**Background**

A brand that sells FPV aircraft online wants a ready-built long-range quadcopter on 10-inch propellers. Its pilots fly far from home or lift small loads. Most returns in this class are craft bent in the post or grounded by one crash, so it must travel well and be repairable at a kitchen table.

**Goals**

- Carry 4 kg, strapped to the craft, and 6 kg on short flights.
- Full thrust at least twice the all-up weight with 4 kg aboard, in short bursts.
- Hover 25 minutes without payload and 8 minutes with 4 kg, leaving a fifth of the charge.
- Reach 120 km/h in level flight, and hold its control link to 15 km in line of sight.
- Pilot's camera adjustable by hand from level to 50 degrees up.
- A broken rotor support can be changed with hand tools, with the electronics left in place.

**Constraints**

- 10,000 a year.
- At most 1.15 kg without battery.
- At most 620 x 620 mm across the turning propellers, and 400 x 400 x 70 mm with them off, for the carton.
- The pilot supplies the battery: six cells, 22.2 V, 10 Ah, 0.9 kg, 147 x 43 mm in plan, XT60 connector.
- Must accept flight electronics on the 30.5 mm M3 square, 19 mm cameras with M2 side threads, an action camera on the three-prong M5 foot, and an optional 20 x 20 mm satellite receiver with a view of the sky.
- Dry weather, dust and grass, up to 40 °C.
- The maker has machining, sheet-metal, welding, printing and assembly shops, and regular suppliers of castings, mouldings, composites, springs, textiles, electronics and finishes.

The designer's answer:

**What 4 kg does to a 10-inch craft**

I start with weight. Taking the craft at 1.0 kg, the pack at 0.9 kg and the payload at 4 kg, I must hold up 5.9 kg, or 58 N: 14.5 N a rotor. Twice that in bursts is 29 N a rotor. For the structure I take 40 N at each motor, which leaves room for a flatter propeller. The top must carry 75 N: 6 kg of payload and a heavy pack.

**Fitting the pack between the discs**

The pack goes on top. Slung below, it would take every belly landing or need legs. On top, its 43 mm width lies at the height of the blades, and that sets the motor spacing. I choose a square of 297 mm, so the 254 mm discs clear each other by 43 mm. With the pack against the action camera's mount, its rear corner is 136.8 mm from the rear rotor axis, 9.8 mm outside the disc. On a 280 mm square that corner would be 125.8 mm away, inside the 127 mm blade. Going the other way, the 620 mm limit would allow a 366 mm square, but the arms' free length would grow from 169.5 to 218 mm and their deflection would double.

A one-piece frame would be simpler, but one crash would scrap it. I use four separate arms, clamped at the root between a bottom plate and a clamp plate, each 3 mm thick. Each arm has an M3 screw at (23.3, 23.3) mm, a second through a side lug 32 mm away, and a stack screw in a slot that opens inward. Cut the wire tape, unscrew the motor, slacken the stack screw, remove the other two, and the arm slides out with the boards in place. The lug makes the arms left- and right-handed, so spares come in two kinds.

**Arms: hollow aluminium against solid laminate**

Carbon laminate is the obvious rival. A solid 15 x 7.5 mm laminate arm weighs 112 mm² x 1.6 = 0.18 g/mm and is roughly a third stiffer. Pocketing it would cut the outer plies that carry the bending. In 7075 aluminium I can mill a channel from below, leaving a 1 mm top skin and about 50 mm² on average: 0.14 g/mm. The walls thicken from 1.2 mm at the motor to 4.2 mm at the root, and five slanting ribs resist twist.

At the channel's root the moment is 40 N x 164 mm = 6.6 N m; with I = 359 mm⁴ that gives 74 MPa, far below the alloy's yield near 500. Stiffness decides: 40 x 169.5³ / (3 x 71,000 x 310) = 2.95 mm at the motor. With about 0.15 kg at the tip the arm rings near 48 Hz. I estimate 81 Hz in twist, which is 4,860 rpm, close to a light hover. That needs a vibration test; if the arm shakes there, its ribs and walls must grow thicker.

The plates are 6061, milled like the arms and anodised black. Laminate would make them lighter, but the clamp plate is also my heat sink.

**Rotors**

Each rotor has a bought 3115 outrunner of 900 rpm/V, driving directly. At 62 A it gives about 0.62 N m and, I estimate, 34 N at 11,700 rpm. Hovering with 4 kg needs 0.62 x 14.5 / 34 = 0.26 N m against 0.44 rated. The shaft runs in two 685 bearings. The thrust pulls on the lower one alone, through an M3 screw, a washer and an O-ring, so its life under 15 to 34 N of axial load needs a test. An M5 flange nut clamps the propeller; friction on both faces, at radii of about 5 and 4 mm and a coefficient of 0.2, carries the torque with 0.62 / (0.2 x 0.009) = 340 N of clamp.

The propellers are moulded in polycarbonate, three blades with 7 inches of pitch. At an expected 14,400 rpm in fast flight the pitch speed is 0.178 m x 240/s = 43 m/s, or 154 km/h. I estimate 40 MPa at the hub's cores against a yield near 60, so they need an overspeed test, and an endurance run too, as polycarbonate tires well below yield.

The motor screws sit in a pocket under the pad, and the arm tip reaches 26 mm past the axis, 7 mm beyond the bell, so with the propellers off it takes a knock in the carton before the bell does.

**Heat and current in a 20 mm gap**

The boards stack on the 30.5 mm square, speed controller below and flight controller above. Short turned standoffs give 20 mm over the clamp plate, and the stack's screws end 2.3 mm under the top plate, so the stack cannot rise to make room for a finned heat sink. Instead, twelve transistors under the speed controller press on two soft pads on the clamp plate. I estimate 14 W lost in a loaded hover and 0.4 W/K shed in still air: 35 K of rise, before the video transmitter adds its share of the 7 W it draws. Flight air should do better.

The capacitor and video transmitter lie under the clamp plate, between the arm lugs. The can is 10 mm across, so it sits up in a pocket of the clamp plate and 1 mm down into a hatch in the bottom plate. A second hatch gives the transmitter's fins air.

The XT60 is the weak link. I expect 15 A in an empty hover, 53 A with 4 kg, 82 A with 6 kg and 205 A at full thrust, against the plug's 60 A. The flight controller warns above 60 A and cuts back to 90 A after two seconds. That alone could still overheat the plug in flight, so the controller then eases speed and climb until 60 A is enough, and sets the craft down if its first hover shows that the pack, once drained, would have to give more. The battery path has no fuse.

**Nose and tail**

Two milled 7075 cheeks carry the camera and tie the plates together at the nose. Polyurethane spacers, squeezed by M2 screws, hold its angle by friction. The camera's rear corner sweeps 11.8 mm and has 15 mm, so nothing stops the tilt; pilots use level to 60 degrees.

The tail is one polyurethane moulding that slides over two long standoffs. It holds the plug on a slope facing up and back, the control receiver, and both aerials, which lie behind the ends of the metal plates. For 15 km I choose 915 MHz over 2.4 GHz, whose path loss is higher. The standard aerial is a shortened 36 mm T; its slots also take a longer T of the same thickness for the longest flights. A hinged tray behind takes the satellite receiver, so it can face the sky while the craft flies nose-down.

Polyurethane at 95 Shore A gives in a crash. Printing 10,000 sets would be slow, so these pieces are injection moulded, the larger ones with 0.6 degrees of draft. The pack sits on a die-cut rubber pad on the 2.5 mm top plate. A strap can slip, and slid back against the tail the pack would have only 3 mm to the blades, which could cut the cells. So a stop stands behind it and reaches 10 mm forward round both rear corners. With 0.5 mm of play it keeps the pack at least 9.1 mm from the blades, and clears them itself by 6.3 mm. It is moulded in polycarbonate, which is stiffer than polyurethane, and shares the top plate's two rear screws.

**Wires, assembly and service**

Three 16 AWG wires run along each arm under two turns of tape. Two 10 AWG leads run through the rear bay to the speed controller's rear edge.

The bottom plate goes on a jig with the lug screws standing in it; arms and clamp plate drop over them. Then come short standoffs, arm and stack screws, long standoffs and motors. The speed controller follows, then capacitor, camera cage and tail. The heavy wires are soldered while their pads lie open from above. The flight controller, top plate, camera mount, pack stop and rubber pad close it, and the propellers go on last.

**Check against the brief**

- Payload 4 kg: to be tested. By estimate the hover torque is 0.26 N m against 0.44 rated, and 53 A is inside the plug's 60. As the pack drains to 3.3 V a cell, that grows to 53 x 22.2 / 19.8 = 59 A, and with the craft at 1,065 g instead of 1.0 kg to about 60 A. No margin is left, so it must be measured; above 60 A, 4 kg needs a larger plug too. The plug's maker must also confirm 60 A for a whole flight, not just briefly. The load must be as narrow as the pack or sit above the blades, and that high centre of mass needs flight tests.
- Payload 6 kg: the frame carries it, as the arms are reckoned for 40 N each, and full thrust puts about 120 N on the top plate: midway between posts 107 mm apart, 120 x 107 / 4 / 18 mm³ = 178 MPa in its recessed section, against a yield near 270. But 82 A overloads the plug and the controller would set the craft down, so the electrical side is missed. The 90 A limit leaves only about 6% of thrust above hover. It takes a larger plug on craft and pack, and higher current limits, still to be worked out. The craft has only one battery plug: will the buyer give up the XT60 on every pack?
- Twice the weight: the motors give 4 x 34 / 58 = 2.3 for two seconds, but that draws 205 A, which is 20 C from a 10 Ah pack and over three times the plug's rating. To be tested; a 0.9 kg pack may well fall short. If it does, the buyer must allow a stronger, heavier one, no larger in plan, so that it clears the blades. It costs hover time, perhaps more than the 25 minutes can spare.
- Hover time: 8 Ah / 15 A = 32 minutes and 8 Ah / 53 A = 9 minutes; to be tested.
- 120 km/h: to be tested, including whether the current limit holds it back.
- 15 km link: to be tested with the short aerial.
- Camera tilt: met, level to 60 degrees.
- Arm change: met, as above.
- Mass: I aim at 920 g, but the pieces with this aluminium frame add up to about 1,015 g, and the wires add some 50 g; that is still inside 1.15 kg, but by under a tenth and without most of the boards' components. To be weighed with them fitted.
- Size: met, 551 x 551 mm turning, and 337 x 355 x 60 mm with propellers off, the length being from the front arm tips to the end of the level tray.
- Pack: met, with 9.8 mm to the blades when it lies forward and centred, and 9.1 mm when it has slipped against the stop.
- Standard electronics, 19 mm camera and satellite receiver: met, with M3 screws on the 30.5 mm square, 19 mm between the spacers, and a 21 x 20.5 mm pocket in the tray, open above. The action camera's foot is met too, but the clearance of a wide camera body to the front blades is to be tested.
- 40 °C and dust: heat to be tested; in still air the clamp plate would reach 40 + 35 = 75 °C before the transmitter's share. The motors have only their bearing shields against dust, and the model shows no coating on the boards yet; both need a run in dust and cut grass.
- 10,000 a year: not shown. The machine hours for 40,000 arms and 30,000 plates must be worked out.
- Travel by post: open until packed cartons have been dropped.

**To do next**

1. Program and test the 60 A rules. They hold up the release.
2. Put the plug to the buyer, for 6 kg and perhaps for 4 kg, and the pack too if it falls short in the test at twice the weight. The brief asks for both, so the answers hold up the release. The model below still has the XT60.

design.py (build123d, millimetres) builds the pieces and their assembly, and ends with product, the parts list, where each made piece names the folder of its shop programs. Its other words: bodies: what moves as one, the first standing still; joins: how the copies of a body hold; joints: a tree, each at 0 in the pose drawn; holds_by: the pair that keeps a setting, or hand, or load; lifted: off the floor for this move; stops: copies that meet at the end of a range; cables: drawn only; order: each copy with the way it comes from, and how far; show: about six seconds of the product at work; in_place: wound, tied or threaded where it sits; carries: the load of its use; yearly: how many are made in a year; spec: the ratings, loads, sizes and flows of such a product; drives: what moves each axis; tools: tool points with their payload; balances: it walks, flies, swims or balances. Part 1 of 2:

FILE: design.py
"""Long-range FPV quadcopter, 10-inch class. The nose points to -y, the craft's left is +x."""

import functools
import math

from build123d import *


ON = (Align.CENTER, Align.CENTER, Align.MIN)
UNDER = (Align.CENTER, Align.CENTER, Align.MAX)
SIDES = (1, -1)
CORNERS = [(1, -1), (-1, -1), (-1, 1), (1, 1)]  # front left, front right, rear right, rear left
COS45 = math.sqrt(0.5)

# Screws: head diameter, head height, key
BUTTON = {2.5: (4.7, 1.4, 1.5), 3: (5.7, 1.65, 2)}  # ISO 7380
SUNK = {3: (6.72, 1.86, 2)}  # ISO 10642
CAP = {2: (3.8, 2, 1.5)}  # ISO 4762
M2_CLEAR, M25_CLEAR, M3_CLEAR = 2.2, 2.7, 3.2
M3_PITCH = 0.5
PRESS_NUT_D, PRESS_NUT_H, PRESS_NUT_HOLE, PRESS_NUT_SHANK = 6.3, 1.5, 4.2, 0.9
INSERT_D, INSERT_L, INSERT_HOLE = 3, 4, 2.9
WASHER_D, WASHER_T = 5, 0.3  # ISO 7089 for M2
M5_NUT_AF, M5_NUT_H = 8, 2.5  # ISO 4035
LEAD_IN, PLAY, SQUEEZE = 0.5, 0.2, 0.2  # where the plastics go together, and how much they give where they grip
DRAFT = 0.6  # of the polyurethane mouldings and the pack stop
LEAN = math.tan(math.radians(DRAFT))

# The frame's layers
PLATE_T, ARM_T, TOP_T, PAD_T = 3, 7.5, 2.5, 1.5
STANDOFF_D, SHORT_STANDOFF = 5, 20
STANDOFF_THREAD, STANDOFF_EDGE = 8, 0.3
BAY = ARM_T + PLATE_T + SHORT_STANDOFF  # clear height of nose and tail
Z_BOTTOM = BUTTON[3][1]  # it stands on its screw heads
Z_FLOOR = Z_BOTTOM + PLATE_T
Z_ARM = Z_FLOOR + ARM_T
Z_DECK = Z_ARM + PLATE_T
Z_TOP = Z_FLOOR + BAY
Z_ROOF = Z_TOP + TOP_T

# The frame's plan
MOTOR_SQUARE = 297
REACH = MOTOR_SQUARE * COS45  # from the middle to a motor
SIDE, WAIST, SPINE = 17.4, 20.5, 14.3  # half widths: body, between the arms, top plate
STACK = 30.5  # the standard square of flight stacks, M3
ARM_SCREW = 23.3  # along x and y
POST_X, POST_Y, TAIL_Y = 12.7, 53.5, 114
LUG_R = SIDE - POST_X
LUG_END = POST_Y + LUG_R
ROUT_R = 1.6  # inside corners of the routed outlines
STACK_SEAT_D, STACK_SEAT_DEEP = 6.2, 1.2  # sinks the stack screws' heads, so that their tips end with their nuts
SPARE_Y, SPARE_SQUARES = 85, (20, 25.5)  # standard M2 squares in the rear bay
EAR_END, EAR_R = 40.5, 2.5  # the plates' ears, along each arm

SKIN, POCKET_R = 1, 2.1
FLOOR_POCKETS, DECK_POCKET = [(-86, -59.5, 28), (59.5, 105, 17)], (-28, 52, 19)
HATCH_Y, HATCH_L, HATCH_W = 37, 33, 13  # under transmitter and capacitor, which lie between the arms' lugs
PASS_Y, PASS_L, PASS_W = 24.5, 17, 6  # their leads rise through the clamp plate

# Arm, along its own x
ARM_W = 15
NECK, PAD_W, PAD_R, NECK_R, TIP, TIP_W, TIP_R = 15, 33.5, 12, 25, 26, 6, 2.5
NOTCH_X, NOTCH_Y = 16.5, 5
ROOT_PLAY, ROOT_EYE, ROOT_BUTT, ROOT_BACK, ROOT_SLOT = 0.05, 6, 17, 25, 3.4
MOTOR_CIRCLE = 19  # four M3, the standard of 31 mm outrunners
SHAFT_ACCESS = 9
CROTCH = ARM_W * COS45  # an arm's edges cross the axes here
CHANNEL, CHANNEL_HALF = (46, 192), (3.3, 6.3)  # underneath; its walls grow thicker toward the root
RIBS, RIB_T = range(87, 180, 22), 1.2  # they cross it at 45 degrees, in turn, against twist
PAD_RIM, PAD_FLOOR = 1.5, 3.5  # the motor's screws are sunk in a pocket
LUG_POCKET = [(10.3, 26), (15.2, 31), (15.2, 49), (10.3, 49)]  # in the frame's x and y

# Half outlines (x, y, corner radius), from the nose to the tail
NOSE_EDGE = [(0, -104, 4), (9, -101, 4), (SIDE, -101, 0.5)]
REAR_EDGE = [(SIDE, 70, 3), (13, 76.5, 3), (13, 92, 3), (18.5, 98, 3), (18.5, 129, 2.5), (11, 129, 2), (11, 121, 2), (7.5, 117.5, 2), (7.5, 109, 7), (0, 109, 0)]
TOP_END = 118.4
TOP_EDGE = [(0, -86.5, 0), (8, -86.5, 2), (11.4, -92.5, 2), (SIDE, -92.5, 2.5), (SIDE, -82, 3), (SPINE, -78, 3), (SPINE, -61, 3), (SIDE, -57, 3), (SIDE, -50, 3), (SPINE, -46, 3),
            (SPINE, 46, 3), (SIDE, 50, 3), (SIDE, 57, 3), (SPINE, 61, 3), (SPINE, 106.5, 3), (SIDE, 110.5, 3), (SIDE, TOP_END, 1.5), (0, TOP_END, 0)]
PAD_EDGE = [(0, -31.5, 1), (8, -39.5, 1), (13.3, -39.5, 1), (13.3, 39.5, 1), (8, 39.5, 1), (0, 33, 1)]
WINDOW_R, RECESS = 0.8, 1.2  # the top plate's pattern is sunk, not cut through
PAD_CHEVRONS = [[(0, -24.5), (6, -30.5), (9.5, -27), (0, -17.5)], [(0, 19.5), (9, 28.5), (5.5, 32), (0, 26.5)]]
PAD_SLOT = [(3, -12), (9.8, -19), (9.8, 21), (3, 13.5)]
REAR_CHEVRONS = [[(0, 61), (9.5, 55.5), (9.5, 58), (0, 70)], [(0, 90.5), (10, 104), (4, 103.5), (0, 100.5)]]
REAR_SLOT = [(3.5, 75), (9.5, 64), (7.8, 80), (9.5, 96), (3.5, 85)]

# Camera cage; outlines (y, z) about the camera's pivot
CAMERA_Y, CAMERA_H = -93.5, 15.5
CAMERA_W, CAMERA_FRONT, CAMERA_BACK, CAMERA_R = 19, 3.5, 7, 2  # the standard micro camera, M2 at each side
CAMERA_BOW, CAMERA_EDGE, LENS_COLLAR_D, LENS_COLLAR_L = 1.7, 0.7, 11.5, 4.3
LENS_D, LENS_RING_D, LENS_RING_L, LENS_GLASS_D, LENS_END = 10, 11.5, 2.5, 7.5, 10
CAMERA_THREAD = 4
CHEEK_T, CHEEK_WEB = 6, 1.3
CHEEK_X = SIDE - CHEEK_T / 2
CHEEK_OUTLINE = [(-7.5, -CAMERA_H, 0.5), (8, -CAMERA_H, 0.5), (8, -3, 2.5), (13, 1.5, 2), (13, BAY - CAMERA_H, 1), (1, BAY - CAMERA_H, 1.5), (-13.3, 1.5, 2)]
CHEEK_POCKET = [(-6.5, -11), (6.2, -11), (6.2, -2.2), (11.2, 2.3), (11.2, 10.3), (-0.8, 10.3), (-11, 0.9)]
CHEEK_POCKET_R = 1.6
CHEEK_WINDOW, CHEEK_WINDOW_R = [(-3.5, 4.2), (4.8, 2.8), (-1.3, -7), (-3.8, -3)], 1.1
CHEEK_FEET, CHEEK_HEAD = (-3.3, 3.3), 6.5  # screws from below and from above
SPACER_T, KEY_GRIP, KEY_LEAD = SIDE - CHEEK_T - CAMERA_W / 2, 0.05, 0.3
SPACER_OUTLINE = [(-6.5, -9), (5, -9), (11.4, -2.5), (11.4, 3), (5, 8), (-6.5, 6.5)]

# Action camera mount: the standard three-prong foot, M5 bolt
MOUNT_Y, MOUNT_T = -70, 3
MOUNT_EDGE = [(0, -15, 0), (8.5, -15, 2), (11, -20.7, 2.5), (SIDE, -20.7, 3), (SIDE, -13, 3), (SPINE, -9, 3), (SPINE, 10, 3), (17, 13, 3), (17, 20.7, 3.5), (9, 20.7, 3), (6.5, 15, 3), (0, 15, 0)]
PRONG_T, PRONG_SLOT, PRONGS_W, PRONG_FOOT, PRONG_APEX, PRONG_R, PRONG_BLEND = 3.2, 3.2, 21, 23, 19, 6, 2.5
PRONG_HOLE, PRONG_HOLE_H, PRONG_RELIEF = 5.2, 7.4, 0.4
PRONG_NUT_DEEP = 4  # the nut is pressed into its pocket
PRONG_NUT_FACE = Plane((-PRONGS_W / 2, 0, MOUNT_T + PRONG_HOLE_H), (0, 1, 0), (-1, 0, 0))

# Pack stop, in the frame's x and y: behind the pack, and round its rear corners
PACK_L, PACK_W, PACK_PLAY = 147, 43, 0.5
PACK_END = MOUNT_Y + max(c[1] for c in MOUNT_EDGE) + PACK_L + PACK_PLAY  # as far back as it can slip
STOP_H, STOP_WALL, STOP_REACH = 11, 3, 10
STOP_X = PACK_W / 2 + PACK_PLAY + STOP_WALL
STOP_EDGE = [(0, PACK_END - STOP_REACH, 0), (STOP_X, PACK_END - STOP_REACH, 1), (STOP_X, PACK_END, 2), (SIDE, TOP_END, 2), (0, TOP_END, 0)]

# Tail block; (y, z) from the foot of the long standoffs
TAIL_WALL, TAIL_SIDE, SLEEVE_BORE = 2.8, 2.2, 5.1  # roof and back, sides, the narrowest of each bore
ROOF_FOOT, ROOF_RISE, PLUG_RUN, TAIL_DROP, BACK_RUN = (4.6, 32.7), 10.7, 11.2, 11.5, 10.5  # all slopes are 45 degrees
PEAK = (ROOF_FOOT[0] + ROOF_RISE, ROOF_FOOT[1] + ROOF_RISE)
EAVE = (PEAK[0] + PLUG_RUN, PEAK[1] - PLUG_RUN)
KNEE = (EAVE[0] + TAIL_DROP * LEAN, EAVE[1] - TAIL_DROP)
HEEL = (KNEE[0] + BACK_RUN, KNEE[1] - BACK_RUN)
HINGE = (47.5, HEEL[1] / 2)
AERIAL_SLOT, AERIAL_SLOT_L, AERIAL_SLOT_W = (39.6, 4.8), 5, 3.8
AERIAL_SPAN, WHIP_D, AERIAL_HUB_D, AERIAL_HUB_L = 36, 2.8, 3.4, 10  # the short 915 MHz T ends with the ears
AERIAL_SHIFT = 3.1  # from the slot to its seat, past a neck 0.9 narrower than the whip
AERIAL_SEAT = (AERIAL_SLOT[0] - AERIAL_SHIFT, AERIAL_SLOT[1])
PLUG_FACE = Plane((0, PEAK[0] + PLUG_RUN / 2, PEAK[1] - PLUG_RUN / 2), (1, 0, 0), (0, 1, 1))
BACK_FACE = Plane((0, KNEE[0] + BACK_RUN / 2, KNEE[1] - BACK_RUN / 2), (1, 0, 0), (0, 1, 1))
PLUG_W, PLUG_H, PLUG_KEY, PLUG_PITCH, PLUG_SCREWS, PLUG_PLAY = 15.6, 8.2, 2.2, 7.2, 20.6, 0.2  # XT60E1-M
PLUG_FLANGE_W, PLUG_FLANGE_T, PLUG_OUT, PLUG_IN, PLUG_WALL, PLUG_MOUTH = 27, 3, 3.8, 9, 1, 8
PIN_D, PIN_CUP_D, PIN_CUP_L = 3.5, 4.4, 4
SHRINK_T, SHRINK_L = 0.4, 6  # covers each solder cup and the end of its lead's insulation
STUB_D, STUB_L, STUB_STEM_D, STUB_STEM_L = 11, 10, 3, 3  # the video aerial lies flush in the round hole, which grips it
RECEIVER, RADIO_AT = (16, 12, 3), (13.5, 13)

# Holder for a 20 mm satellite receiver; (y, z) about its hinge
HOLDER_W, HOLDER_EDGE, KNUCKLE_R, KNUCKLE_W = 28.6, 0.4, 4.4, 5
HOLDER_OUTLINE = [(-3, -3.2, 0), (12.8, -3.2, 2), (24.8, 4.1, 0.5), (24.8, 7.2, 0.5), (-3, 7.2, 1.5)]
HOLDER_POCKET_W, HOLDER_POCKET, HOLDER_BELLY, HOLDER_FLOOR, HOLDER_TOP = 21, (1.5, 22), 1.4, 3.4, 7.2
HOLDER_GRIP, HOLDER_GRIP_Z = (5.5, 16), 4.6  # notches in the side walls, for fingers or a cable tie
HOLDER_TAB_W, HOLDER_TAB_H, HOLDER_LIP = 7, 1, 1.5  # the tab hooks over the receiver's rim
HOLDER_TAPE = (20, 17, 0.5)
HOLDER_DOWN, HOLDER_UP = -153, 123  # folded under the tail, and onto its back
HOLDER_LEAD_D, HOLDER_LEAD_X, HOLDER_LEAD_Y = 2.6, 2.3, 2.6
FORK_W, PIVOT_SEAT_D, PIVOT_SEAT_DEEP = HOLDER_W + PLAY, 5.4, 1.2  # flat seats for the washers

# Motor 3115, from its mounting face
BASE_D, BASE_T, BASE_SCALLOP, TUBE_D, TUBE_H, TUBE_BORE = 27, 5, 8, 14, 26, 9
BEARING_D, BEARING_W, BEARING_RING, LOWER_BEARING = 11, 5, 6.9, 3  # 685ZZ
STATOR_D, STATOR_H, STATOR_Z, TEETH, TOOTH_W, YOKE_D, SHOE_T, SLOT_GAP = 31, 15, 9.3, 12, 2.6, 17, 1, 1.8
COIL_END, COIL_GAP = 2, 0.4
MAGNETS, MAGNET_T, MAGNET_ARC, AIR_GAP = 14, 1.7, 21, 0.25
BELL_D, BELL_Z, BELL_TOP, CAP_SPIGOT, CAP_T, CONE_TOP = 37.2, 7.8, 26.3, 1.5, 1.6, 31.8
SEAT_D, SEAT_Z, CAP_HUB_D = 14, 33, 10
SPOKE_PAIRS, SPOKE_W, SPOKE_SPREAD = 6, 2, 22
SHAFT_D, SHAFT_TOP, SHAFT_THREAD = 5, 48, 12
O_RING_CORD, RETAINER_T = 1, 0.8
SLEEVE_W, SLEEVE_T, SLEEVE_Z, SLEEVE_START, SLEEVE_END = 10, 3.4, 5.5, 11.5, 30
RING_BORE = STATOR_D + 2 * (AIR_GAP + MAGNET_T)
SHAFT_FOOT = LOWER_BEARING - O_RING_CORD

# Propeller, 10 inches across, 7 inches of pitch, three blades; from its seat
BLADES, HUB_D, HUB_H, HUB_BORE = 3, 20, 8.4, 5.05
HUB_CORES, HUB_CORE_D, HUB_CORE_CIRCLE, HUB_CORE_DEEP, HUB_CORE_TURN, HUB_DRAFT = 6, 3, 11.4, 6.2, 30, 0.7  # a spoke lies behind each blade
BLADE_EDGE, BLADE_CAMBER, ROOT_BLEND = 0.6, 0.035, 1.2
HUB_STOCK, FOOT_D, FOOT_R = 4, 24, 8  # the roots lie in line with the blades' pull, and run out flush with the hub's foot
BLADE_ROWS = [  # leading edge, trailing edge, thickness, and how far the aerofoil has become the root's oval
    ((4, 7, 3.6), (4, -7.5, 0), 6.5, 1),
    ((15, 11.6, 5.8), (15, -8.5, -0.5), 4.6, 0.8),
    ((26, 14, 7.2), (26, -11, -4), 3.6, 0.3),
    ((38, 15.7, 7.6), (38, -12, -5.2), 3.1, 0),
    ((50, 16.8, 7.6), (50, -11, -4.9), 2.6, 0),
    ((62, 17.2, 7.5), (62, -8.4, -3.7), 2.3, 0),
    ((74, 17.2, 7.2), (74, -5.8, -2.1), 2.1, 0),
    ((86, 16.8, 6.6), (86, -3.9, -0.7), 1.9, 0),
    ((97, 16.1, 5.7), (98, -2.5, 0.3), 1.7, 0),
    ((107, 15.2, 4.7), (109, -1.5, 0.7), 1.5, 0),
    ((115, 13.9, 3.8), (119, -0.7, 0.4), 1.3, 0),
    ((120.5, 11, 3.1), (127, 0, -0.2), 1.2, 0)]
AEROFOIL = [(0, 0, 0), (0, 0.65, 0), (1 / 6, 1.3, 2 / 3), (0.5, 1.3, 2), (1, 0, 0)]  # poles: shares of chord, thickness and camber
OVAL = [(0, 0, 0), (0, 1, 0), (0.5, 1.35, 1), (1, 1, 0), (1, 0, 0)]
PROP_NUT_AF, PROP_NUT_H, PROP_NUT_FLANGE, PROP_NUT_RIM = 8, 4, 11, 0.9

# Stack
BOARD_T, BOARD_HOLE = 1.6, 4.2
GROMMET_D, GROMMET_THIN, GROMMET_THICK = 6, 1.2, 2.4
STACK_SPACER, NUT_AF, NUT_H = 4, 5.5, 1.8
Z_ESC = Z_DECK + PRESS_NUT_H + GROMMET_THIN
Z_ESC_TOP = Z_ESC + BOARD_T
Z_FC = Z_ESC_TOP + 2 * GROMMET_THICK + STACK_SPACER
ESC_SIDE, ESC_FRONT, ESC_REAR = 23, 23.7, 29  # 46 x 53, with the battery pads on its rear edge
ESC_EDGE = [(0, -ESC_FRONT, 0), (12, -ESC_FRONT, 1), (14.5, -19.5, 1), (19.5, -19.5, 2.5), (19.5, -16.2, 1), (ESC_SIDE, -14.2, 1),
            (ESC_SIDE, 14.2, 1), (19.5, 16.2, 1), (19.5, 19.5, 2.5), (SPINE, 19.5, 1.5), (SPINE, ESC_REAR, 2.5), (0, ESC_REAR, 0)]
FC_W, FC_R = 38, 3.5
FET, FET_PITCH, FET_X, END_FET = (6, 5, 1), 5.8, 16.1, (8.8, 16.8)  # twelve half bridges of 5 x 6 MOSFETs
BRIDGES = [(END_FET[0], -END_FET[1], -90), *[(FET_X, (k - 1.5) * FET_PITCH, 0) for k in range(4)], (*END_FET, 90)]  # the left half: x, y and the way out
PHASE_OUT, PHASE_HOLE = 4.9, 1.7  # from each bridge to its solder pad for 16 AWG
BATTERY_PAD, BATTERY_HOLE, CAPACITOR_PAD = (9.2, 26), 3.75, (2.5, 22.8)  # for 10 AWG
ESC_SOCKET_Y, FC_SOCKET_Y, FC_SOCKET_X, SOCKET_H = 0.5 - ESC_FRONT, FC_W / 2 - 0.5, 7.8, 1.6  # mouths of the JST-SH sockets
GAP_PAD_EDGE = [(6.3, 19.5), (11.5, 19.5), (11.5, 11.5), (19, 11.5)]  # half of a thermal pad, under six transistors
GAP_PAD_T = Z_ESC - FET[2] - Z_DECK  # squeezed from 2
CAPACITOR_D, CAPACITOR_L, CAPACITOR_Y, CAPACITOR_BED = 10, 20, 29, 0.5  # under the clamp plate, between the rear arms' lugs
Z_CAPACITOR = Z_DECK - SKIN - CAPACITOR_BED - CAPACITOR_D / 2
VTX, VTX_Y, VTX_PITCH, VTX_THREAD, VTX_FINS = (15, 28, 6), -43, 14, 4, 5  # under it too, between the front lugs
VTX_PORT_X, VTX_PORT_H = 4, 2.5

# Wires
PHASE_WIRE, BATTERY_WIRE, SIGNAL_WIRE, COAX, THIN_COAX = 2.8, 5.3, 0.7, 1.4, 1.1
PHASE_SPACING, SIGNAL_SPACING = 3, 1
PHASE_BUNDLE = [(-4.8, 0.6), (-1.5, 3.2), (1.8, 3.2)]  # across and up, where the three pass the press nut
PHASE_FAN = [((-0.4, -1, 0.1), (-1, -0.7, -0.1)), ((-0.6, -1, 0.3), (-0.2, -1, -0.1)), ((-1, -0.8, 0.4), (-1, 0, -0.1))]  # their headings there and at the pads
TAPE_AT, TAPE_W, TAPE_T = (75, 145), 12, 0.2


# Sketches

def rounded(corners, radius=0):
    """A polygon; each corner takes its own radius (its third number) or the common one."""
    points, bends = [Vector(*c[:2]) for c in corners], []
    for before, at, after, corner in zip(points[-1:] + points, points, points[1:] + points[:1], corners):
        into, out = (at - before).normalized(), (after - at).normalized()
        back = (corner[2] if len(corner) > 2 else radius) * math.tan(math.radians(into.get_angle(out)) / 2)
        bends.append((at - into * back, at + out * back, into))
    with BuildSketch() as shape:
        with BuildLine():
            for (start, end, into), following in zip(bends, bends[1:] + bends[:1]):
                if (end - start).length > 1e-6:
                    TangentArc(start, end, tangent=into)
                Line(end, following[0])
        make_face()
    return shape.sketch


def both_sides(half):
    """The corners of a symmetric outline, from those of its left half."""
    whole = half + [(-x, *rest) for x, *rest in half[-2:0:-1]]
    return [c for k, c in enumerate(whole) if c[0] or c[1] != whole[k - 1][1]]


def flipped(corners):
    return [(-x, *rest) for x, *rest in reversed(corners)]


def four(x, y):
    return [(a * x, b * y) for a, b in CORNERS]


def along_arm(u, v, *rest):
    """The frame's x and y of a point u along the rear left arm and v across it."""
    return ((u - v) * COS45, (u + v) * COS45, *rest)


def in_arm(x, y, *rest):
    return ((x + y) * COS45, (y - x) * COS45, *rest)


def crossing():
    """The left edge of the two centre plates, round the front and the rear ear."""
    rear = [(WAIST, WAIST - CROTCH, 3), along_arm(EAR_END, -ARM_W / 2, EAR_R), along_arm(EAR_END, ARM_W / 2, EAR_R), (SIDE, SIDE + CROTCH, ROUT_R)]
    return [(x, -y, r) for x, y, r in reversed(rear)] + rear


def pad_windows():
    return [rounded(w, WINDOW_R) for w in (*map(both_sides, PAD_CHEVRONS), PAD_SLOT, flipped(PAD_SLOT))]


def sector(inner, outer, angle):
    """Part of a ring, about the x axis."""
    with BuildSketch() as shape:
        with BuildLine():
            a = CenterArc((0, 0), inner, -angle / 2, angle)
            b = CenterArc((0, 0), outer, -angle / 2, angle)
            Line(a @ 0, b @ 0)
            Line(a @ 1, b @ 1)
        make_face()
    return shape.sketch


def hexagon(across):
    with BuildSketch() as shape:
        RegularPolygon(across / 2, 6, major_radius=False)
    return shape.sketch


def nut_pocket(across, depth):
    """Down from z = 0, with a lead-in."""
    with BuildPart() as pocket:
        loft([hexagon(across + 2 * LEAD_IN), Pos(0, 0, -LEAD_IN) * hexagon(across)])
        extrude(hexagon(across), depth, (0, 0, -1))
    return pocket.part


def pocket_outline(first, last, width):
    return Pos(0, (first + last) / 2) * rounded(four(width / 2, (last - first) / 2), POCKET_R)


def channel_bays():
    """The pockets between an arm's ribs."""
    (root, end), (narrow, wide) = CHANNEL, CHANNEL_HALF
    half = lambda u: narrow + (wide - narrow) * (u - root) / (end - root)
    stations = [(root, 0), *[(u, (-1) ** k) for k, u in enumerate(RIBS)], (end, 0)]
    corner = lambda u, slant, face, side: (u + face * abs(slant) * RIB_T * COS45 + side * slant * half(u), side * half(u))
    return [rounded([corner(*a, 1, 1), corner(*a, 1, -1), corner(*b, -1, -1), corner(*b, -1, 1)], POCKET_R) for a, b in zip(stations, stations[1:])]


def plug_outline(grow=0):
    """The keyed section of an XT60."""
    w, h = PLUG_W / 2 + grow, PLUG_H / 2 + grow
    return rounded([(-w, -h), (w - PLUG_KEY, -h), (w, PLUG_KEY - h), (w, h - PLUG_KEY), (w - PLUG_KEY, h), (-w, h)], 0.5)


UP = (0, 0, 1)
STACK_HOLES, ARM_HOLES, POSTS = four(STACK / 2, STACK / 2), four(ARM_SCREW, ARM_SCREW), four(POST_X, POST_Y)
TAIL_POSTS = [(s * POST_X, TAIL_Y) for s in SIDES]
FRONT_POSTS, REAR_POSTS = POSTS[:2], POSTS[2:]
FEET = [(s * CHEEK_X, CAMERA_Y + y) for s in SIDES for y in CHEEK_FEET]
HEADS = [(s * CHEEK_X, CAMERA_Y + CHEEK_HEAD) for s in SIDES]
VTX_HOLES = [(0, VTX_Y + s * VTX_PITCH / 2) for s in SIDES]
MOTOR_HOLES = four(MOTOR_CIRCLE / 2 * COS45, MOTOR_CIRCLE / 2 * COS45)
SWITCHES = [Rot(0, 0, half) * Location((x, y, 0), (0, 0, turn)) for half in (0, 180) for x, y, turn in BRIDGES]
PHASE_PADS = [tuple((at * Pos(PHASE_OUT, 0)).position)[:2] for at in SWITCHES]



def make_arm():
    root = [(SIDE, SIDE + CROTCH, ROUT_R), (SIDE, LUG_END, LUG_R - 0.2), (POST_X - LUG_R, LUG_END, LUG_R - 0.2), (POST_X - LUG_R, ROOT_BACK, 4),
            (ROOT_PLAY, ROOT_BUTT, 1), (ROOT_PLAY, ROOT_EYE, 1), (ROOT_EYE, ROOT_PLAY, 1),  # it butts on its two neighbours
            (NOTCH_X, ROOT_PLAY, 0.5), (NOTCH_X, NOTCH_Y, ROUT_R), (WAIST, NOTCH_Y, 0.5), (WAIST, WAIST - CROTCH, 3)]
    pad = [(REACH - NECK, ARM_W / 2, NECK_R), (REACH, PAD_W / 2, PAD_R), (REACH + TIP, TIP_W / 2, TIP_R)]
    sunk = [(CHANNEL[1] + RIB_T, ARM_W / 2 - PAD_RIM - 1, POCKET_R), (REACH, PAD_W / 2 - PAD_RIM - 0.3, PAD_R - PAD_RIM), (REACH + TIP - PAD_RIM - 1, TIP_W / 2 - 0.5, POCKET_R)]
    with BuildPart() as arm:
        extrude(rounded([in_arm(*c) for c in root] + [(u, -v, r) for u, v, r in pad] + pad[::-1]), ARM_T, UP)
        for bay in [*channel_bays(), rounded([in_arm(*c) for c in LUG_POCKET], POCKET_R)]:
            extrude(bay, ARM_T - SKIN, UP, mode=Mode.SUBTRACT)
        extrude(rounded([(u, -v, r) for u, v, r in sunk] + sunk[::-1]), ARM_T - PAD_FLOOR, UP, mode=Mode.SUBTRACT)
        with BuildSketch():  # a broken arm slides off its stack screw
            SlotCenterToCenter(2 * STACK * COS45, ROOT_SLOT)
        extrude(amount=ARM_T, mode=Mode.SUBTRACT)
        with Locations(in_arm(ARM_SCREW, ARM_SCREW), in_arm(POST_X, POST_Y)):
            Hole(M3_CLEAR / 2)
        with Locations((REACH, 0)):
            Hole(SHAFT_ACCESS / 2)
            with Locations(*MOTOR_HOLES):
                Hole(M3_CLEAR / 2)
    return arm.part


def make_mirrored_arm():
    return mirror(make_arm(), Plane.XZ)


def make_bottom_plate():
    with BuildPart() as plate:
        extrude(rounded(both_sides(NOSE_EDGE + crossing() + REAR_EDGE)), PLATE_T, UP)
        for pocket in FLOOR_POCKETS:
            extrude(pocket_outline(*pocket), PLATE_T - SKIN, UP, mode=Mode.SUBTRACT)
        with BuildSketch():
            with GridLocations(0, 2 * HATCH_Y, 1, 2):
                RectangleRounded(HATCH_W, HATCH_L, HATCH_W / 3)
        extrude(amount=PLATE_T, mode=Mode.SUBTRACT)
        with Locations(*ARM_HOLES, *POSTS, *TAIL_POSTS, *FEET):
            Hole(M3_CLEAR / 2)
        with Locations(*[Location((x, y, 0), (180, 0, 0)) for x, y in STACK_HOLES]):
            CounterBoreHole(M3_CLEAR / 2, STACK_SEAT_D / 2, STACK_SEAT_DEEP)
        with Locations(*[(x, SPARE_Y + y) for square in SPARE_SQUARES for x, y in four(square / 2, square / 2)]):
            Hole(M2_CLEAR / 2)
    return plate.part


def make_clamp_plate():
    nose = [(0, -POST_Y, 0), (POST_X - LUG_R, -POST_Y, ROUT_R), (POST_X - LUG_R, -LUG_END, 3), (SIDE, -LUG_END, LUG_R - 0.2)]
    tail = [(SIDE, LUG_END, LUG_R - 0.2), (0, LUG_END, 0)]
    with BuildPart() as plate:
        extrude(rounded(both_sides(nose + crossing() + tail)), PLATE_T, UP)
        extrude(pocket_outline(*DECK_POCKET), PLATE_T - SKIN, UP, mode=Mode.SUBTRACT)
        with BuildSketch():
            with GridLocations(0, 2 * PASS_Y, 1, 2):
                RectangleRounded(PASS_L, PASS_W, POCKET_R)
        extrude(amount=PLATE_T, mode=Mode.SUBTRACT)
        with Locations(*ARM_HOLES, *STACK_HOLES):
            Hole(PRESS_NUT_HOLE / 2)
        with Locations(*POSTS):
            Hole(M3_CLEAR / 2)
        with Locations(*VTX_HOLES):
            Hole(M2_CLEAR / 2)
    return plate.part


def make_top_plate():
    with BuildPart() as plate:
        extrude(rounded(both_sides(TOP_EDGE)), TOP_T, UP)
        for window in pad_windows() + [rounded(w, WINDOW_R) for w in (*map(both_sides, REAR_CHEVRONS), REAR_SLOT, flipped(REAR_SLOT))]:
            extrude(Pos(0, 0, TOP_T - RECESS) * window, RECESS, UP, mode=Mode.SUBTRACT)
        with Locations(*HEADS, *FRONT_POSTS, *TAIL_POSTS):
            Hole(M3_CLEAR / 2)
        with Locations(*[(x, y, TOP_T) for x, y in REAR_POSTS]):  # flush under the battery
            CounterSinkHole(M3_CLEAR / 2, SUNK[3][0] / 2, counter_sink_angle=90)
    return plate.part


def make_battery_pad():
    with BuildPart() as pad:
        extrude(rounded(both_sides(PAD_EDGE)), PAD_T, UP)
        for window in pad_windows():
            extrude(window, PAD_T, UP, mode=Mode.SUBTRACT)
    return pad.part


def make_pack_stop():
    """Moulded in polycarbonate; its foot lies on the top plate."""
    back = PACK_END + STOP_WALL
    with BuildPart() as stop:
        extrude(rounded(both_sides(STOP_EDGE)), STOP_H, UP, taper=DRAFT)
        extrude(Pos(0, PACK_END - PACK_L / 2) * rounded(four(PACK_W / 2 + PACK_PLAY, PACK_L / 2), 0.5), 2 * STOP_H, UP, taper=-DRAFT, mode=Mode.SUBTRACT)
        extrude(Plane.YZ * rounded([(back, MOUNT_T, 2), (2 * back, MOUNT_T, 0), (2 * back, 2 * STOP_H, 0), (back - 2 * STOP_H * LEAN, 2 * STOP_H, 0)]), PACK_W, both=True, mode=Mode.SUBTRACT)
        with Locations(*TAIL_POSTS):
            Hole(M3_CLEAR / 2)
    return stop.part


def standoff(length):
    with BuildPart() as post:
        Cylinder(STANDOFF_D / 2, length, align=ON)
        chamfer(post.edges().filter_by(GeomType.CIRCLE), STANDOFF_EDGE)
        with Locations(Pos(0, 0, length), Rot(180, 0, 0)):  # M3 from each end
            CounterBoreHole((3 - M3_PITCH) / 2, 3 / 2, STANDOFF_THREAD, length)
    return post.part


def make_short_standoff():
    return standoff(SHORT_STANDOFF)


def make_long_standoff():
    return standoff(BAY)


def make_left_cheek():
    """It lies on its inner face, with the camera's pivot as z."""
    with BuildPart() as cheek:
        extrude(rounded(CHEEK_OUTLINE), CHEEK_T, UP)
        extrude(Pos(0, 0, CHEEK_WEB) * rounded(CHEEK_POCKET, CHEEK_POCKET_R), CHEEK_T, UP, mode=Mode.SUBTRACT)
        extrude(rounded(CHEEK_WINDOW, CHEEK_WINDOW_R), CHEEK_WEB, UP, mode=Mode.SUBTRACT)
        with Locations(*[Location((x, -CAMERA_H, CHEEK_T / 2), (90, 0, 0)) for x in CHEEK_FEET], Location((CHEEK_HEAD, BAY - CAMERA_H, CHEEK_T / 2), (-90, 0, 0))):
            Hole(3 / 2, CHEEK_T)  # M3, through into the pocket
    return cheek.part


def make_right_cheek():
    return mirror(make_left_cheek(), Plane.XY)


# The plastics are moulded in black polyurethane, 95 Shore A

def make_left_spacer():
    """It lies on the cheek's inner face, with its key squeezed into the window."""
    with BuildPart() as spacer:
        extrude(rounded(SPACER_OUTLINE, 2), SPACER_T, (0, 0, -1))
        with BuildSketch():
            add(rounded(CHEEK_WINDOW, CHEEK_WINDOW_R))
            offset(amount=KEY_GRIP)
        extrude(amount=CHEEK_WEB)
        chamfer(spacer.edges().group_by(Axis.Z)[-1], KEY_LEAD)
        Hole(M2_CLEAR / 2)
    return spacer.part


def make_right_spacer():
    return mirror(make_left_spacer(), Plane.XY)


def make_camera_mount():
    half, top = PRONGS_W / 2, MOUNT_T + PRONG_APEX
    with BuildPart() as mount:
        extrude(Plane.YZ * rounded([(-PRONG_FOOT / 2, MOUNT_T, 0), (PRONG_FOOT / 2, MOUNT_T, 0), (0, top, PRONG_R)]), half + PRONG_BLEND, both=True)
        front = [(0, MOUNT_T), (half + PRONG_BLEND, MOUNT_T), (half, MOUNT_T + PRONG_BLEND), (half - (PRONG_APEX - PRONG_BLEND) * LEAN, top), (0, top)]
        extrude(Plane.XZ * rounded(both_sides(front)), PRONG_FOOT, both=True, mode=Mode.INTERSECT)
        extrude(rounded(both_sides(MOUNT_EDGE)), MOUNT_T, UP)
        with BuildSketch(Plane.XY.offset(MOUNT_T - PRONG_RELIEF)):  # the slots have their size at the bolt
            with GridLocations(PRONG_T + PRONG_SLOT, 0, 2, 1):
                Rectangle(PRONG_SLOT - 2 * PRONG_HOLE_H * LEAN, PRONG_FOOT)
        extrude(amount=PRONG_APEX, taper=-DRAFT, mode=Mode.SUBTRACT)
        with Locations(PRONG_NUT_FACE):  # the right prong holds the bolt's nut
            Hole(PRONG_HOLE / 2, PRONGS_W)
            add(nut_pocket(M5_NUT_AF - SQUEEZE, PRONG_NUT_DEEP), mode=Mode.SUBTRACT)
        with Locations(*[(x, y - MOUNT_Y) for x, y in HEADS + FRONT_POSTS]):
            Hole(M3_CLEAR / 2)
    return mount.part


def tail_room(reach=2 * LUG_R):
    """The tail block's hollow, with the throat between its sleeves and the fork between its ears; it runs on by reach in front and behind."""
    slant, mitre, sleeve = TAIL_WALL / COS45, TAIL_WALL * math.tan(math.radians(22.5)), LUG_R - BAY * LEAN
    lip, flare, end = (HEEL[0] - slant / 2, HEEL[1] - slant / 2), math.tan(math.radians(30)), HINGE[0] + reach
    plan = [(0, -reach), (POST_X + sleeve, -reach), (POST_X + sleeve, -3 * sleeve * flare), (POST_X - sleeve, -sleeve * flare, sleeve - PLAY), (POST_X - sleeve, sleeve, sleeve - PLAY),
            (SIDE - TAIL_SIDE, sleeve, 1), (SIDE - TAIL_SIDE, lip[0] - 1, 0), (0, lip[0] - 1)]
    side = [(-reach, 0), (lip[0], 0), lip, (KNEE[0] - TAIL_WALL, KNEE[1] - mitre), (EAVE[0] - TAIL_WALL, EAVE[1] - mitre),
            (PEAK[0], PEAK[1] - slant), (ROOF_FOOT[0] + slant - ROOF_FOOT[1] + BAY, BAY), (-reach, BAY)]
    with BuildPart() as room:
        extrude(rounded(both_sides(plan)), PEAK[1], UP, taper=DRAFT)
        extrude(Plane.YZ * rounded(side), 2 * SIDE, both=True, mode=Mode.INTERSECT)
    with BuildPart() as fork:
        extrude(Plane.XZ.offset(-end) * rounded(both_sides([(0, 0), (FORK_W / 2, 0), (FORK_W / 2 - 2 * HEEL[1] * LEAN, 2 * HEEL[1]), (0, 2 * HEEL[1])])), end)
        extrude(Plane.YZ * rounded([(lip[0] - 2, 0), (end, 0), (end, HEEL[1]), HEEL, lip, (lip[0] - 2, lip[1] + 2)]), SIDE, both=True, mode=Mode.INTERSECT)
    return room.part + fork.part


def make_tail_block():
    end, mouth = HINGE[0] + HINGE[1], SLEEVE_BORE / 2 + BAY / 2 * LEAN
    outside = [(-LUG_R, 0, 0), (end, 0, HINGE[1] - 0.1), (end, HEEL[1], HINGE[1] - 0.1), HEEL, KNEE, EAVE, PEAK, ROOF_FOOT, (ROOF_FOOT[0], BAY), (-LUG_R, BAY)]
    bore = [(0, 0), (mouth + LEAD_IN, 0), (mouth, LEAD_IN), (SLEEVE_BORE / 2, BAY / 2), (mouth, BAY), (0, BAY)]
    with BuildPart() as tail:
        extrude(Plane.YZ * rounded(outside), SIDE, both=True)
        fillet(tail.edges().filter_by(Axis.Z).group_by(Axis.Y)[0], LUG_R)
        add(tail_room(), mode=Mode.SUBTRACT)
        for s in SIDES:  # sleeves for the long standoffs, cored from both ends
            revolve(Pos(s * POST_X, 0) * (Plane.XZ * rounded(bore)), Axis((s * POST_X, 0, 0), UP), mode=Mode.SUBTRACT)
        extrude(PLUG_FACE * plug_outline(PLUG_PLAY), TAIL_WALL, -PLUG_FACE.z_dir, mode=Mode.SUBTRACT)
        with Locations(PLUG_FACE):
            with Locations(*[(s * PLUG_SCREWS / 2, 0) for s in SIDES]):
                Hole(M25_CLEAR / 2, TAIL_WALL)
        with Locations(BACK_FACE):  # for the video aerial
            CounterSinkHole((STUB_D - SQUEEZE) / 2, STUB_D / 2 + LEAD_IN / 2, TAIL_WALL, counter_sink_angle=90)
        with BuildSketch(Plane.YZ):  # the T aerial goes through the slots, and snaps forward into their seats, which grip it
            with Locations(AERIAL_SLOT):
                SlotOverall(AERIAL_SLOT_L, AERIAL_SLOT_W)
            with Locations(AERIAL_SEAT):
                Circle((WHIP_D - SQUEEZE) / 2)
        extrude(amount=SIDE, both=True, mode=Mode.SUBTRACT)
        with Locations(*[Location((s * SIDE, *HINGE), (0, s * 90, 0)) for s in SIDES]):
            CounterBoreHole(M2_CLEAR / 2, PIVOT_SEAT_D / 2, PIVOT_SEAT_DEEP, SIDE)
    return tail.part


def make_holder():
    (front, back), (near, far), gap, tray = HOLDER_POCKET, HOLDER_GRIP, HOLDER_W / 2 - KNUCKLE_W, HOLDER_POCKET_W / 2
    above = [(0, -2 * KNUCKLE_R), (gap, -2 * KNUCKLE_R), (gap, front), (tray, front), (tray, back, 0.5), (0, back)]
    with BuildPart() as holder:
        with BuildSketch(Plane.YZ):
            add(rounded(HOLDER_OUTLINE))
            Circle(KNUCKLE_R)
        extrude(amount=HOLDER_W / 2, both=True)
        chamfer([e for side in holder.faces().filter_by(Axis.X) for e in side.edges()], HOLDER_EDGE)
        Box(2 * gap, 2 * KNUCKLE_R, 3 * HOLDER_TOP, align=(Align.CENTER, Align.MAX, Align.CENTER), mode=Mode.SUBTRACT)  # open between the knuckles
        extrude(Pos(0, 0, HOLDER_BELLY) * rounded(four(gap, 2 * far)), HOLDER_TOP, (0, 0, -1), taper=-DRAFT, mode=Mode.SUBTRACT)
        extrude(Pos(0, 0, HOLDER_FLOOR) * rounded(both_sides(above)), HOLDER_TOP, UP, taper=-DRAFT, mode=Mode.SUBTRACT)
        extrude(Plane.YZ * rounded([(near, HOLDER_GRIP_Z), (far, HOLDER_GRIP_Z), (far + 2, HOLDER_TOP), (near - 2, HOLDER_TOP)]), HOLDER_W / 2, both=True, mode=Mode.SUBTRACT)
        with Locations((0, back - HOLDER_LIP, HOLDER_TOP)):
            Box(HOLDER_TAB_W, HOLDER_LIP + 2, HOLDER_TAB_H, align=(Align.CENTER, Align.MIN, Align.MIN))
        with Locations(*[(s * HOLDER_LEAD_X, HOLDER_LEAD_Y) for s in SIDES]):
            Hole(HOLDER_LEAD_D / 2)
        with Locations(*[Location((s * HOLDER_W / 2, 0, 0), (0, s * 90, 0)) for s in SIDES]):  # for the inserts
            CounterSinkHole(INSERT_HOLE / 2, (INSERT_D + LEAD_IN) / 2, KNUCKLE_W, counter_sink_angle=90)
    return holder.part


def make_holder_tape():
    with BuildPart() as tape:
        Box(*HOLDER_TAPE, align=(Align.CENTER, Align.MAX, Align.MIN))
    return tape.part


# Propellers

def camber_poles(row, side=0):
    """The poles of a blade section's upper face (side 1), lower face (-1) or middle line (0)."""
    lead, trail, thick, oval = Vector(row[0]), Vector(row[1]), *row[2:]
    chord, shares = trail - lead, [Vector(a) * (1 - oval) + Vector(b) * oval for a, b in zip(AEROFOIL, OVAL)]
    return [lead + chord * s + Vector(0, 0, c * BLADE_CAMBER * chord.length + side * (BLADE_EDGE + t * (thick - BLADE_EDGE)) / 2) for s, t, c in shares]


def blade_section(row):
    upper, lower = camber_poles(row, 1), camber_poles(row, -1)
    with BuildLine() as section:
        Bezier(*upper)
        Line(upper[-1], lower[-1])
        Bezier(*reversed(lower))
        Line(lower[0], upper[0])
    return Face(section.wire())


def blade():
    with BuildPart() as one:
        loft([blade_section(row) for row in BLADE_ROWS])
    return one.part


@functools.cache
def make_ccw_propeller():
    lean = math.tan(math.radians(HUB_DRAFT))
    with BuildPart() as propeller:
        with Locations((0, 0, -HUB_STOCK)):
            Cone(HUB_D / 2 + HUB_STOCK * lean, HUB_D / 2 - HUB_H * lean, HUB_STOCK + HUB_H, rotation=(0, 0, 75), align=ON)
        with PolarLocations(0, BLADES):
            add(blade())
        fillet(propeller.edges(Select.NEW).filter_by(GeomType.BSPLINE), ROOT_BLEND)
        revolve(Plane.XZ * rounded([(0, 0), (0, -HUB_STOCK), (FOOT_D / 2 + 2 * HUB_STOCK, -HUB_STOCK), (FOOT_D / 2, 0, FOOT_R)]), Axis.Z, mode=Mode.SUBTRACT)
        with PolarLocations(HUB_CORE_CIRCLE / 2, HUB_CORES, HUB_CORE_TURN):  # cored from below
            Cone(HUB_CORE_D / 2, HUB_CORE_D / 2 - HUB_CORE_DEEP * lean, HUB_CORE_DEEP, align=ON, mode=Mode.SUBTRACT)
        Hole(HUB_BORE / 2)
    return propeller.part


def make_cw_propeller():
    return mirror(make_ccw_propeller(), Plane.XZ)


# Circuit boards, bare

def board(outline):
    with BuildPart() as bare:
        extrude(outline, BOARD_T, UP)
        with Locations(*STACK_HOLES):
            Hole(BOARD_HOLE / 2)
    return bare.part


def make_speed_controller():
    with BuildPart() as bare:
        add(board(rounded(both_sides(ESC_EDGE))))
        with Locations(*PHASE_PADS):
            Hole(PHASE_HOLE / 2)
        with Locations(*[(s * BATTERY_PAD[0], BATTERY_PAD[1]) for s in SIDES]):
            Hole(BATTERY_HOLE / 2)
    return bare.part


def make_flight_controller():
    return board(rounded(four(FC_W / 2, FC_W / 2), FC_R))


# The lower transistor of each half bridge gives its heat to the clamp plate, through a soft pad

def make_power_transistor():
    with BuildPart() as case:
        Box(*FET, align=ON)
    return case.part


def make_thermal_pad():
    with BuildPart() as pad:
        extrude(rounded([(x, -y) for x, y in GAP_PAD_EDGE] + GAP_PAD_EDGE[::-1], 1), GAP_PAD_T, UP)
    return pad.part


# The bought motor; its leads leave toward -x

def ring(outer, inner, height, z=0):
    with BuildPart() as part:
        with BuildSketch(Plane.XY.offset(z)):
            Circle(outer / 2)
            Circle(inner / 2, mode=Mode.SUBTRACT)
        extrude(amount=height)
    return part.part


def make_motor_base():
    with BuildPart() as base:
        with BuildSketch():
            Circle(BASE_D / 2)
            with PolarLocations(BASE_D / 2, 3, -90, 270):
                Circle(BASE_SCALLOP / 2, mode=Mode.SUBTRACT)
        extrude(amount=BASE_T)
        Cylinder(TUBE_D / 2, TUBE_H, align=ON)
        Cylinder(TUBE_D / 2 + 0.5, STATOR_Z, align=ON)  # shoulder for the stator
        with Locations((0, 0, TUBE_H)):
            CounterBoreHole(TUBE_BORE / 2, BEARING_D / 2, BEARING_W)
        Cylinder(BEARING_D / 2, LOWER_BEARING + BEARING_W, align=ON, mode=Mode.SUBTRACT)
        with Locations(*MOTOR_HOLES):
            Cylinder(3 / 2, BASE_T, align=ON, mode=Mode.SUBTRACT)
        with Locations((-BASE_D / 2, 0, SLEEVE_Z - SLEEVE_T / 2)):  # seat of the leads
            Box(BASE_D - 2 * SLEEVE_START, SLEEVE_W, SLEEVE_T, align=ON, mode=Mode.SUBTRACT)
    return base.part


def stator_section():
    with BuildSketch() as lamination:
        Circle(STATOR_D / 2)
        Circle(STATOR_D / 2 - SHOE_T, mode=Mode.SUBTRACT)
        with PolarLocations(STATOR_D / 2, TEETH, 180 / TEETH):
            Rectangle(3 * SHOE_T, SLOT_GAP, mode=Mode.SUBTRACT)
        with PolarLocations((STATOR_D - SHOE_T) / 4, TEETH):
            Rectangle((STATOR_D - SHOE_T) / 2, TOOTH_W)
        Circle(YOKE_D / 2)
        Circle(TUBE_D / 2, mode=Mode.SUBTRACT)
    return lamination.sketch


def make_motor_stator():
    with BuildPart() as stator:
        extrude(Pos(0, 0, STATOR_Z) * stator_section(), STATOR_H, UP)
    return stator.part


def make_motor_winding():
    inner, outer = YOKE_D / 2 + 0.3, STATOR_D / 2 - SHOE_T - 0.7
    wide = lambda r: 2 * r * math.tan(math.pi / TEETH) - COIL_GAP
    with BuildPart() as coil:
        for r in (inner, outer):
            with BuildSketch(Plane.YZ.offset(r)):
                with Locations((0, STATOR_Z + STATOR_H / 2)):
                    RectangleRounded(wide(r), STATOR_H + 2 * COIL_END, 1.8)
        loft()
        with Locations((0, 0, STATOR_Z)):
            Box(STATOR_D, TOOTH_W, STATOR_H, align=ON, mode=Mode.SUBTRACT)
    with BuildPart() as winding:
        with PolarLocations(0, TEETH):
            add(coil.part)
        add(ring(2 * inner + 5, 2 * inner + 1, COIL_END + 0.2, STATOR_Z - COIL_END - 1.2))  # the phases' links
    return winding.part


def make_motor_sleeve():
    with BuildPart() as sleeve:
        with BuildSketch(Plane.YZ.offset(-SLEEVE_END)):
            with Locations((0, SLEEVE_Z)):
                RectangleRounded(SLEEVE_W, SLEEVE_T, 1)
        extrude(amount=SLEEVE_END - SLEEVE_START)
    return sleeve.part


def make_motor_ring():
    return ring(BELL_D, RING_BORE, BELL_TOP - BELL_Z, BELL_Z)


def make_motor_magnet():
    with BuildPart() as magnet:
        extrude(Pos(0, 0, STATOR_Z) * sector(RING_BORE / 2 - MAGNET_T, RING_BORE / 2, MAGNET_ARC), STATOR_H, UP)
    return magnet.part


def make_motor_cap():
    rim, hub = RING_BORE / 2 - 1, CAP_HUB_D / 2
    under = lambda r: BELL_TOP + 0.4 + (CONE_TOP - BELL_TOP - 0.4) * (BELL_D / 2 - r) / ((BELL_D - SEAT_D) / 2) - CAP_T
    with BuildPart() as cap:
        revolve(Plane.XZ * rounded([(SHAFT_D / 2, TUBE_H), (BEARING_RING / 2 - 0.1, TUBE_H), (BEARING_RING / 2 - 0.1, TUBE_H + 0.8), (hub, TUBE_H + 0.8), (hub, under(SEAT_D / 2)), (SEAT_D / 2, under(SEAT_D / 2)),
                                    (rim, under(rim)), (rim, BELL_TOP - CAP_SPIGOT), (RING_BORE / 2, BELL_TOP - CAP_SPIGOT), (RING_BORE / 2, BELL_TOP), (BELL_D / 2, BELL_TOP), (BELL_D / 2, BELL_TOP + 0.4),
                                    (SEAT_D / 2, CONE_TOP), (SEAT_D / 2, SEAT_Z), (SHAFT_D / 2, SEAT_Z)]), Axis.Z)
        with BuildSketch():  # air windows between the spokes
            Circle(rim - 0.2)
            Circle(SEAT_D / 2 + 1, mode=Mode.SUBTRACT)
            for s in SIDES:
                with PolarLocations(rim / 2, SPOKE_PAIRS, s * SPOKE_SPREAD / 2):
                    Rectangle(rim, SPOKE_W, mode=Mode.SUBTRACT)
        extrude(amount=SEAT_Z, mode=Mode.SUBTRACT)
    return cap.part


def make_motor_shaft():
    with BuildPart() as shaft:
        with Locations((0, 0, SHAFT_FOOT)):
            Cylinder(SHAFT_D / 2, SHAFT_TOP - SHAFT_FOOT, align=ON)
            chamfer(shaft.edges().sort_by(Axis.Z)[-1], 0.5)
            Cylinder(3 / 2, 7, align=ON, mode=Mode.SUBTRACT)
    return shaft.part


def make_bearing_outer():
    return ring(BEARING_D, BEARING_RING + 0.2, BEARING_W)


def make_bearing_inner():
    return ring(BEARING_RING, SHAFT_D, BEARING_W)


def make_o_ring():
    with BuildPart() as seal:
        Torus((SHAFT_D + O_RING_CORD) / 2, O_RING_CORD / 2)
    return seal.part


def make_retainer():
    return ring(BEARING_RING, M3_CLEAR, RETAINER_T)

# Other bought units

def make_camera():
    """It looks along -y; x is its pivot."""
    bow = (CAMERA_W ** 2 / 4 + CAMERA_BOW ** 2) / (2 * CAMERA_BOW)
    with BuildPart() as camera:
        with BuildSketch(Plane.XZ.offset(-CAMERA_BACK)):
            RectangleRounded(CAMERA_W, CAMERA_W, CAMERA_R)
        extrude(amount=CAMERA_BACK + CAMERA_FRONT)
        with Locations((0, bow - CAMERA_FRONT)):  # its face is bowed
            Cylinder(bow, 2 * CAMERA_W, mode=Mode.INTERSECT)
        chamfer(camera.faces().sort_by(Axis.Y)[0].edges(), CAMERA_EDGE)
        with Locations(Plane.XZ):
            Cylinder(LENS_COLLAR_D / 2, LENS_COLLAR_L, align=ON)
            Cylinder(LENS_D / 2, LENS_END - LENS_RING_L, align=ON)
        with Locations(*[Location((s * CAMERA_W / 2, 0, 0), (0, s * 90, 0)) for s in SIDES]):
            Hole(2 / 2, CAMERA_THREAD)
        with Locations((0, CAMERA_BACK, 0)):  # socket
            Box(6, 6, 3, mode=Mode.SUBTRACT)
    return camera.part


def make_lens_ring():
    with BuildPart() as rim:
        add(ring(LENS_RING_D, LENS_GLASS_D, LENS_RING_L))
        chamfer(rim.edges().group_by(Axis.Z)[-1].sort_by(SortBy.RADIUS)[-1], 0.6)
    return rim.part


def make_lens():
    with BuildPart() as lens:
        with BuildSketch(Plane.XZ):
            with BuildLine():
                Polyline((0, LENS_RING_L + 0.3), (0, 0), (LENS_GLASS_D / 2, 0), (LENS_GLASS_D / 2, LENS_RING_L - 0.7))
                TangentArc((0, LENS_RING_L + 0.3), (LENS_GLASS_D / 2, LENS_RING_L - 0.7), tangent=(1, 0))
            make_face()
        revolve(axis=Axis.Z)
    return lens.part


def make_video_transmitter():
    """Its flat back bears on z = 0, its fins look down, and its leads leave toward +y."""
    wide, long, high = VTX
    with BuildPart() as unit:
        with BuildSketch():
            RectangleRounded(wide, long, 1.5)
        extrude(amount=-high)
        with Locations((0, 0, -high)):
            with GridLocations(2.6, 0, VTX_FINS, 1):
                Box(1.4, long, 1.5, align=ON, mode=Mode.SUBTRACT)
        with GridLocations(0, VTX_PITCH, 1, 2):
            Hole(2 / 2, VTX_THREAD)
        with Locations((VTX_PORT_X, long / 2, -VTX_PORT_H)):  # socket
            Box(5, 5, 2.4, mode=Mode.SUBTRACT)
    return unit.part


def make_receiver():
    with BuildPart() as unit:
        Box(*RECEIVER, align=ON)
        fillet(unit.edges().filter_by(Axis.Z), 1)
    return unit.part


def make_t_aerial():
    """It lies along z."""
    with BuildPart() as aerial:
        Cylinder(AERIAL_HUB_D / 2, AERIAL_HUB_L)
        Cylinder(WHIP_D / 2, AERIAL_SPAN)
        chamfer(aerial.edges().filter_by(GeomType.CIRCLE).sort_by(Axis.Z)[::5], LEAD_IN)
    return aerial.part


def make_video_aerial():
    """Its crown lies on z = 0, and its lead leaves the stem toward -z."""
    with BuildPart() as aerial:
        Cylinder(STUB_D / 2, STUB_L, align=UNDER)
        fillet(aerial.edges().filter_by(GeomType.CIRCLE), 0.8)
        Cylinder(STUB_STEM_D / 2, STUB_L + STUB_STEM_L, align=UNDER)
    return aerial.part


def make_capacitor():
    with BuildPart() as can:
        Cylinder(CAPACITOR_D / 2, CAPACITOR_L, align=ON)
        fillet(can.edges().filter_by(GeomType.CIRCLE), 0.8)
    return can.part


def make_capacitor_tape():
    with BuildPart() as tape:
        Box(CAPACITOR_D / 2, CAPACITOR_L - 5, CAPACITOR_BED + 1, align=ON)
        with Locations(Location((0, 0, CAPACITOR_BED + CAPACITOR_D / 2), (90, 0, 0))):
            Cylinder(CAPACITOR_D / 2, CAPACITOR_L, mode=Mode.SUBTRACT)
    return tape.part


def make_battery_plug():
    """The flange bears on z = 0, the mouth opens to +z."""
    with BuildPart() as plug:
        with BuildSketch():
            RectangleRounded(PLUG_FLANGE_W, PLUG_H, 2)
        extrude(amount=-PLUG_FLANGE_T)
        extrude(Pos(0, 0, -PLUG_IN) * plug_outline(), PLUG_IN + PLUG_OUT, UP)
        extrude(Pos(0, 0, PLUG_OUT - PLUG_MOUTH) * plug_outline(-PLUG_WALL), PLUG_MOUTH, UP, mode=Mode.SUBTRACT)
        with GridLocations(PLUG_PITCH, 0, 2, 1):
            Hole(PIN_D / 2)
        with GridLocations(PLUG_SCREWS, 0, 2, 1):
            Hole(2.5 / 2)
    return plug.part


def make_plug_pin():
    with BuildPart() as pin:
        with Locations((0, 0, -PLUG_IN)):
            Cylinder(PIN_D / 2, PLUG_IN + PLUG_OUT - 1, align=ON)
            Cylinder(PIN_CUP_D / 2, PIN_CUP_L, align=UNDER)
        fillet(pin.edges().sort_by(Axis.Z)[-1], 1)
    return pin.part


def make_shrink_sleeve():
    with BuildPart() as sleeve:
        add(ring(PIN_CUP_D + 2 * SHRINK_T, PIN_CUP_D, PIN_CUP_L))
        add(ring(BATTERY_WIRE + 2 * SHRINK_T, PIN_CUP_D, SHRINK_T, PIN_CUP_L - SHRINK_T))
        add(ring(BATTERY_WIRE + 2 * SHRINK_T, BATTERY_WIRE, SHRINK_L - PIN_CUP_L, PIN_CUP_L))
    return sleeve.part


def nut(across, height, thread):
    with BuildPart() as part:
        with BuildSketch():
            RegularPolygon(across / 2, 6, major_radius=False)
        extrude(amount=height)
        Cone(across / 2 + 1.7 * height, across / 2, height, align=ON, mode=Mode.INTERSECT)
        Hole(thread / 2)
    return part.part


def make_grommet():
    """The board lies on z = 0, with the thin flange under it."""
    with BuildPart() as grommet:
        Cylinder(GROMMET_D / 2, GROMMET_THIN, align=UNDER)
        with Locations((0, 0, BOARD_T)):
            Cylinder(GROMMET_D / 2, GROMMET_THICK, align=ON)
        fillet(grommet.edges().filter_by(GeomType.CIRCLE).sort_by(Axis.Z)[::3], 0.6)
        Cylinder(BOARD_HOLE / 2, BOARD_T, align=ON)
        Hole(3 / 2)
    return grommet.part


def make_wire_tape():
    """One turn round an arm and its three wires; the arm runs along x, with its top at z = 0."""
    crest = PHASE_SPACING + PHASE_WIRE / 2 - 0.4
    turn = lambda t: Plane.YZ * rounded(both_sides([(0, -ARM_T - t), (ARM_W / 2 + t, -ARM_T - t), (ARM_W / 2 + t, t / 2), (crest + t / 2, PHASE_WIRE + 0.1 + t), (0, PHASE_WIRE + 0.1 + t)]))
    with BuildPart() as tape:
        extrude(turn(TAPE_T), TAPE_W / 2, both=True)
        extrude(turn(0), TAPE_W / 2, both=True, mode=Mode.SUBTRACT)
    return tape.part


# Fasteners

def screw(head, d, length, top, key):
    """head: the head's profile, from the rim of its top down to the shank."""
    with BuildPart() as part:
        revolve(Plane.XZ * rounded([(0, top), *head, (d / 2, 0.1 * d - length), (0.4 * d, -length), (0, -length)]), Axis.Z)
        with BuildSketch(Plane.XY.offset(top)):
            RegularPolygon(key / 2, 6, major_radius=False)
        extrude(amount=-0.35 * d, mode=Mode.SUBTRACT)
    return part.part


def button_screw(d, length):
    across, high, key = BUTTON[d]
    with BuildPart() as part:
        with BuildSketch(Plane.XZ):
            with BuildLine():
                Polyline((0.62 * key, high), (0, high), (0, -length), (0.4 * d, -length), (d / 2, 0.1 * d - length), (d / 2, 0), (across / 2, 0), (across / 2, 0.15 * high))
                RadiusArc((0.62 * key, high), (across / 2, 0.15 * high), 0.55 * across)
            make_face()
        revolve(axis=Axis.Z)
        with BuildSketch(Plane.XY.offset(high)):
            RegularPolygon(key / 2, 6, major_radius=False)
        extrude(amount=-0.35 * d, mode=Mode.SUBTRACT)
    return part.part


def sunk_screw(d, length):
    across, high, key = SUNK[d]
    return screw([(across / 2, 0), (d / 2, -high)], d, length, 0, key)


def cap_screw(d, length):
    across, high, key = CAP[d]
    return screw([(across / 2 - 0.2, high), (across / 2, high - 0.2), (across / 2, 0), (d / 2, 0)], d, length, high, key)
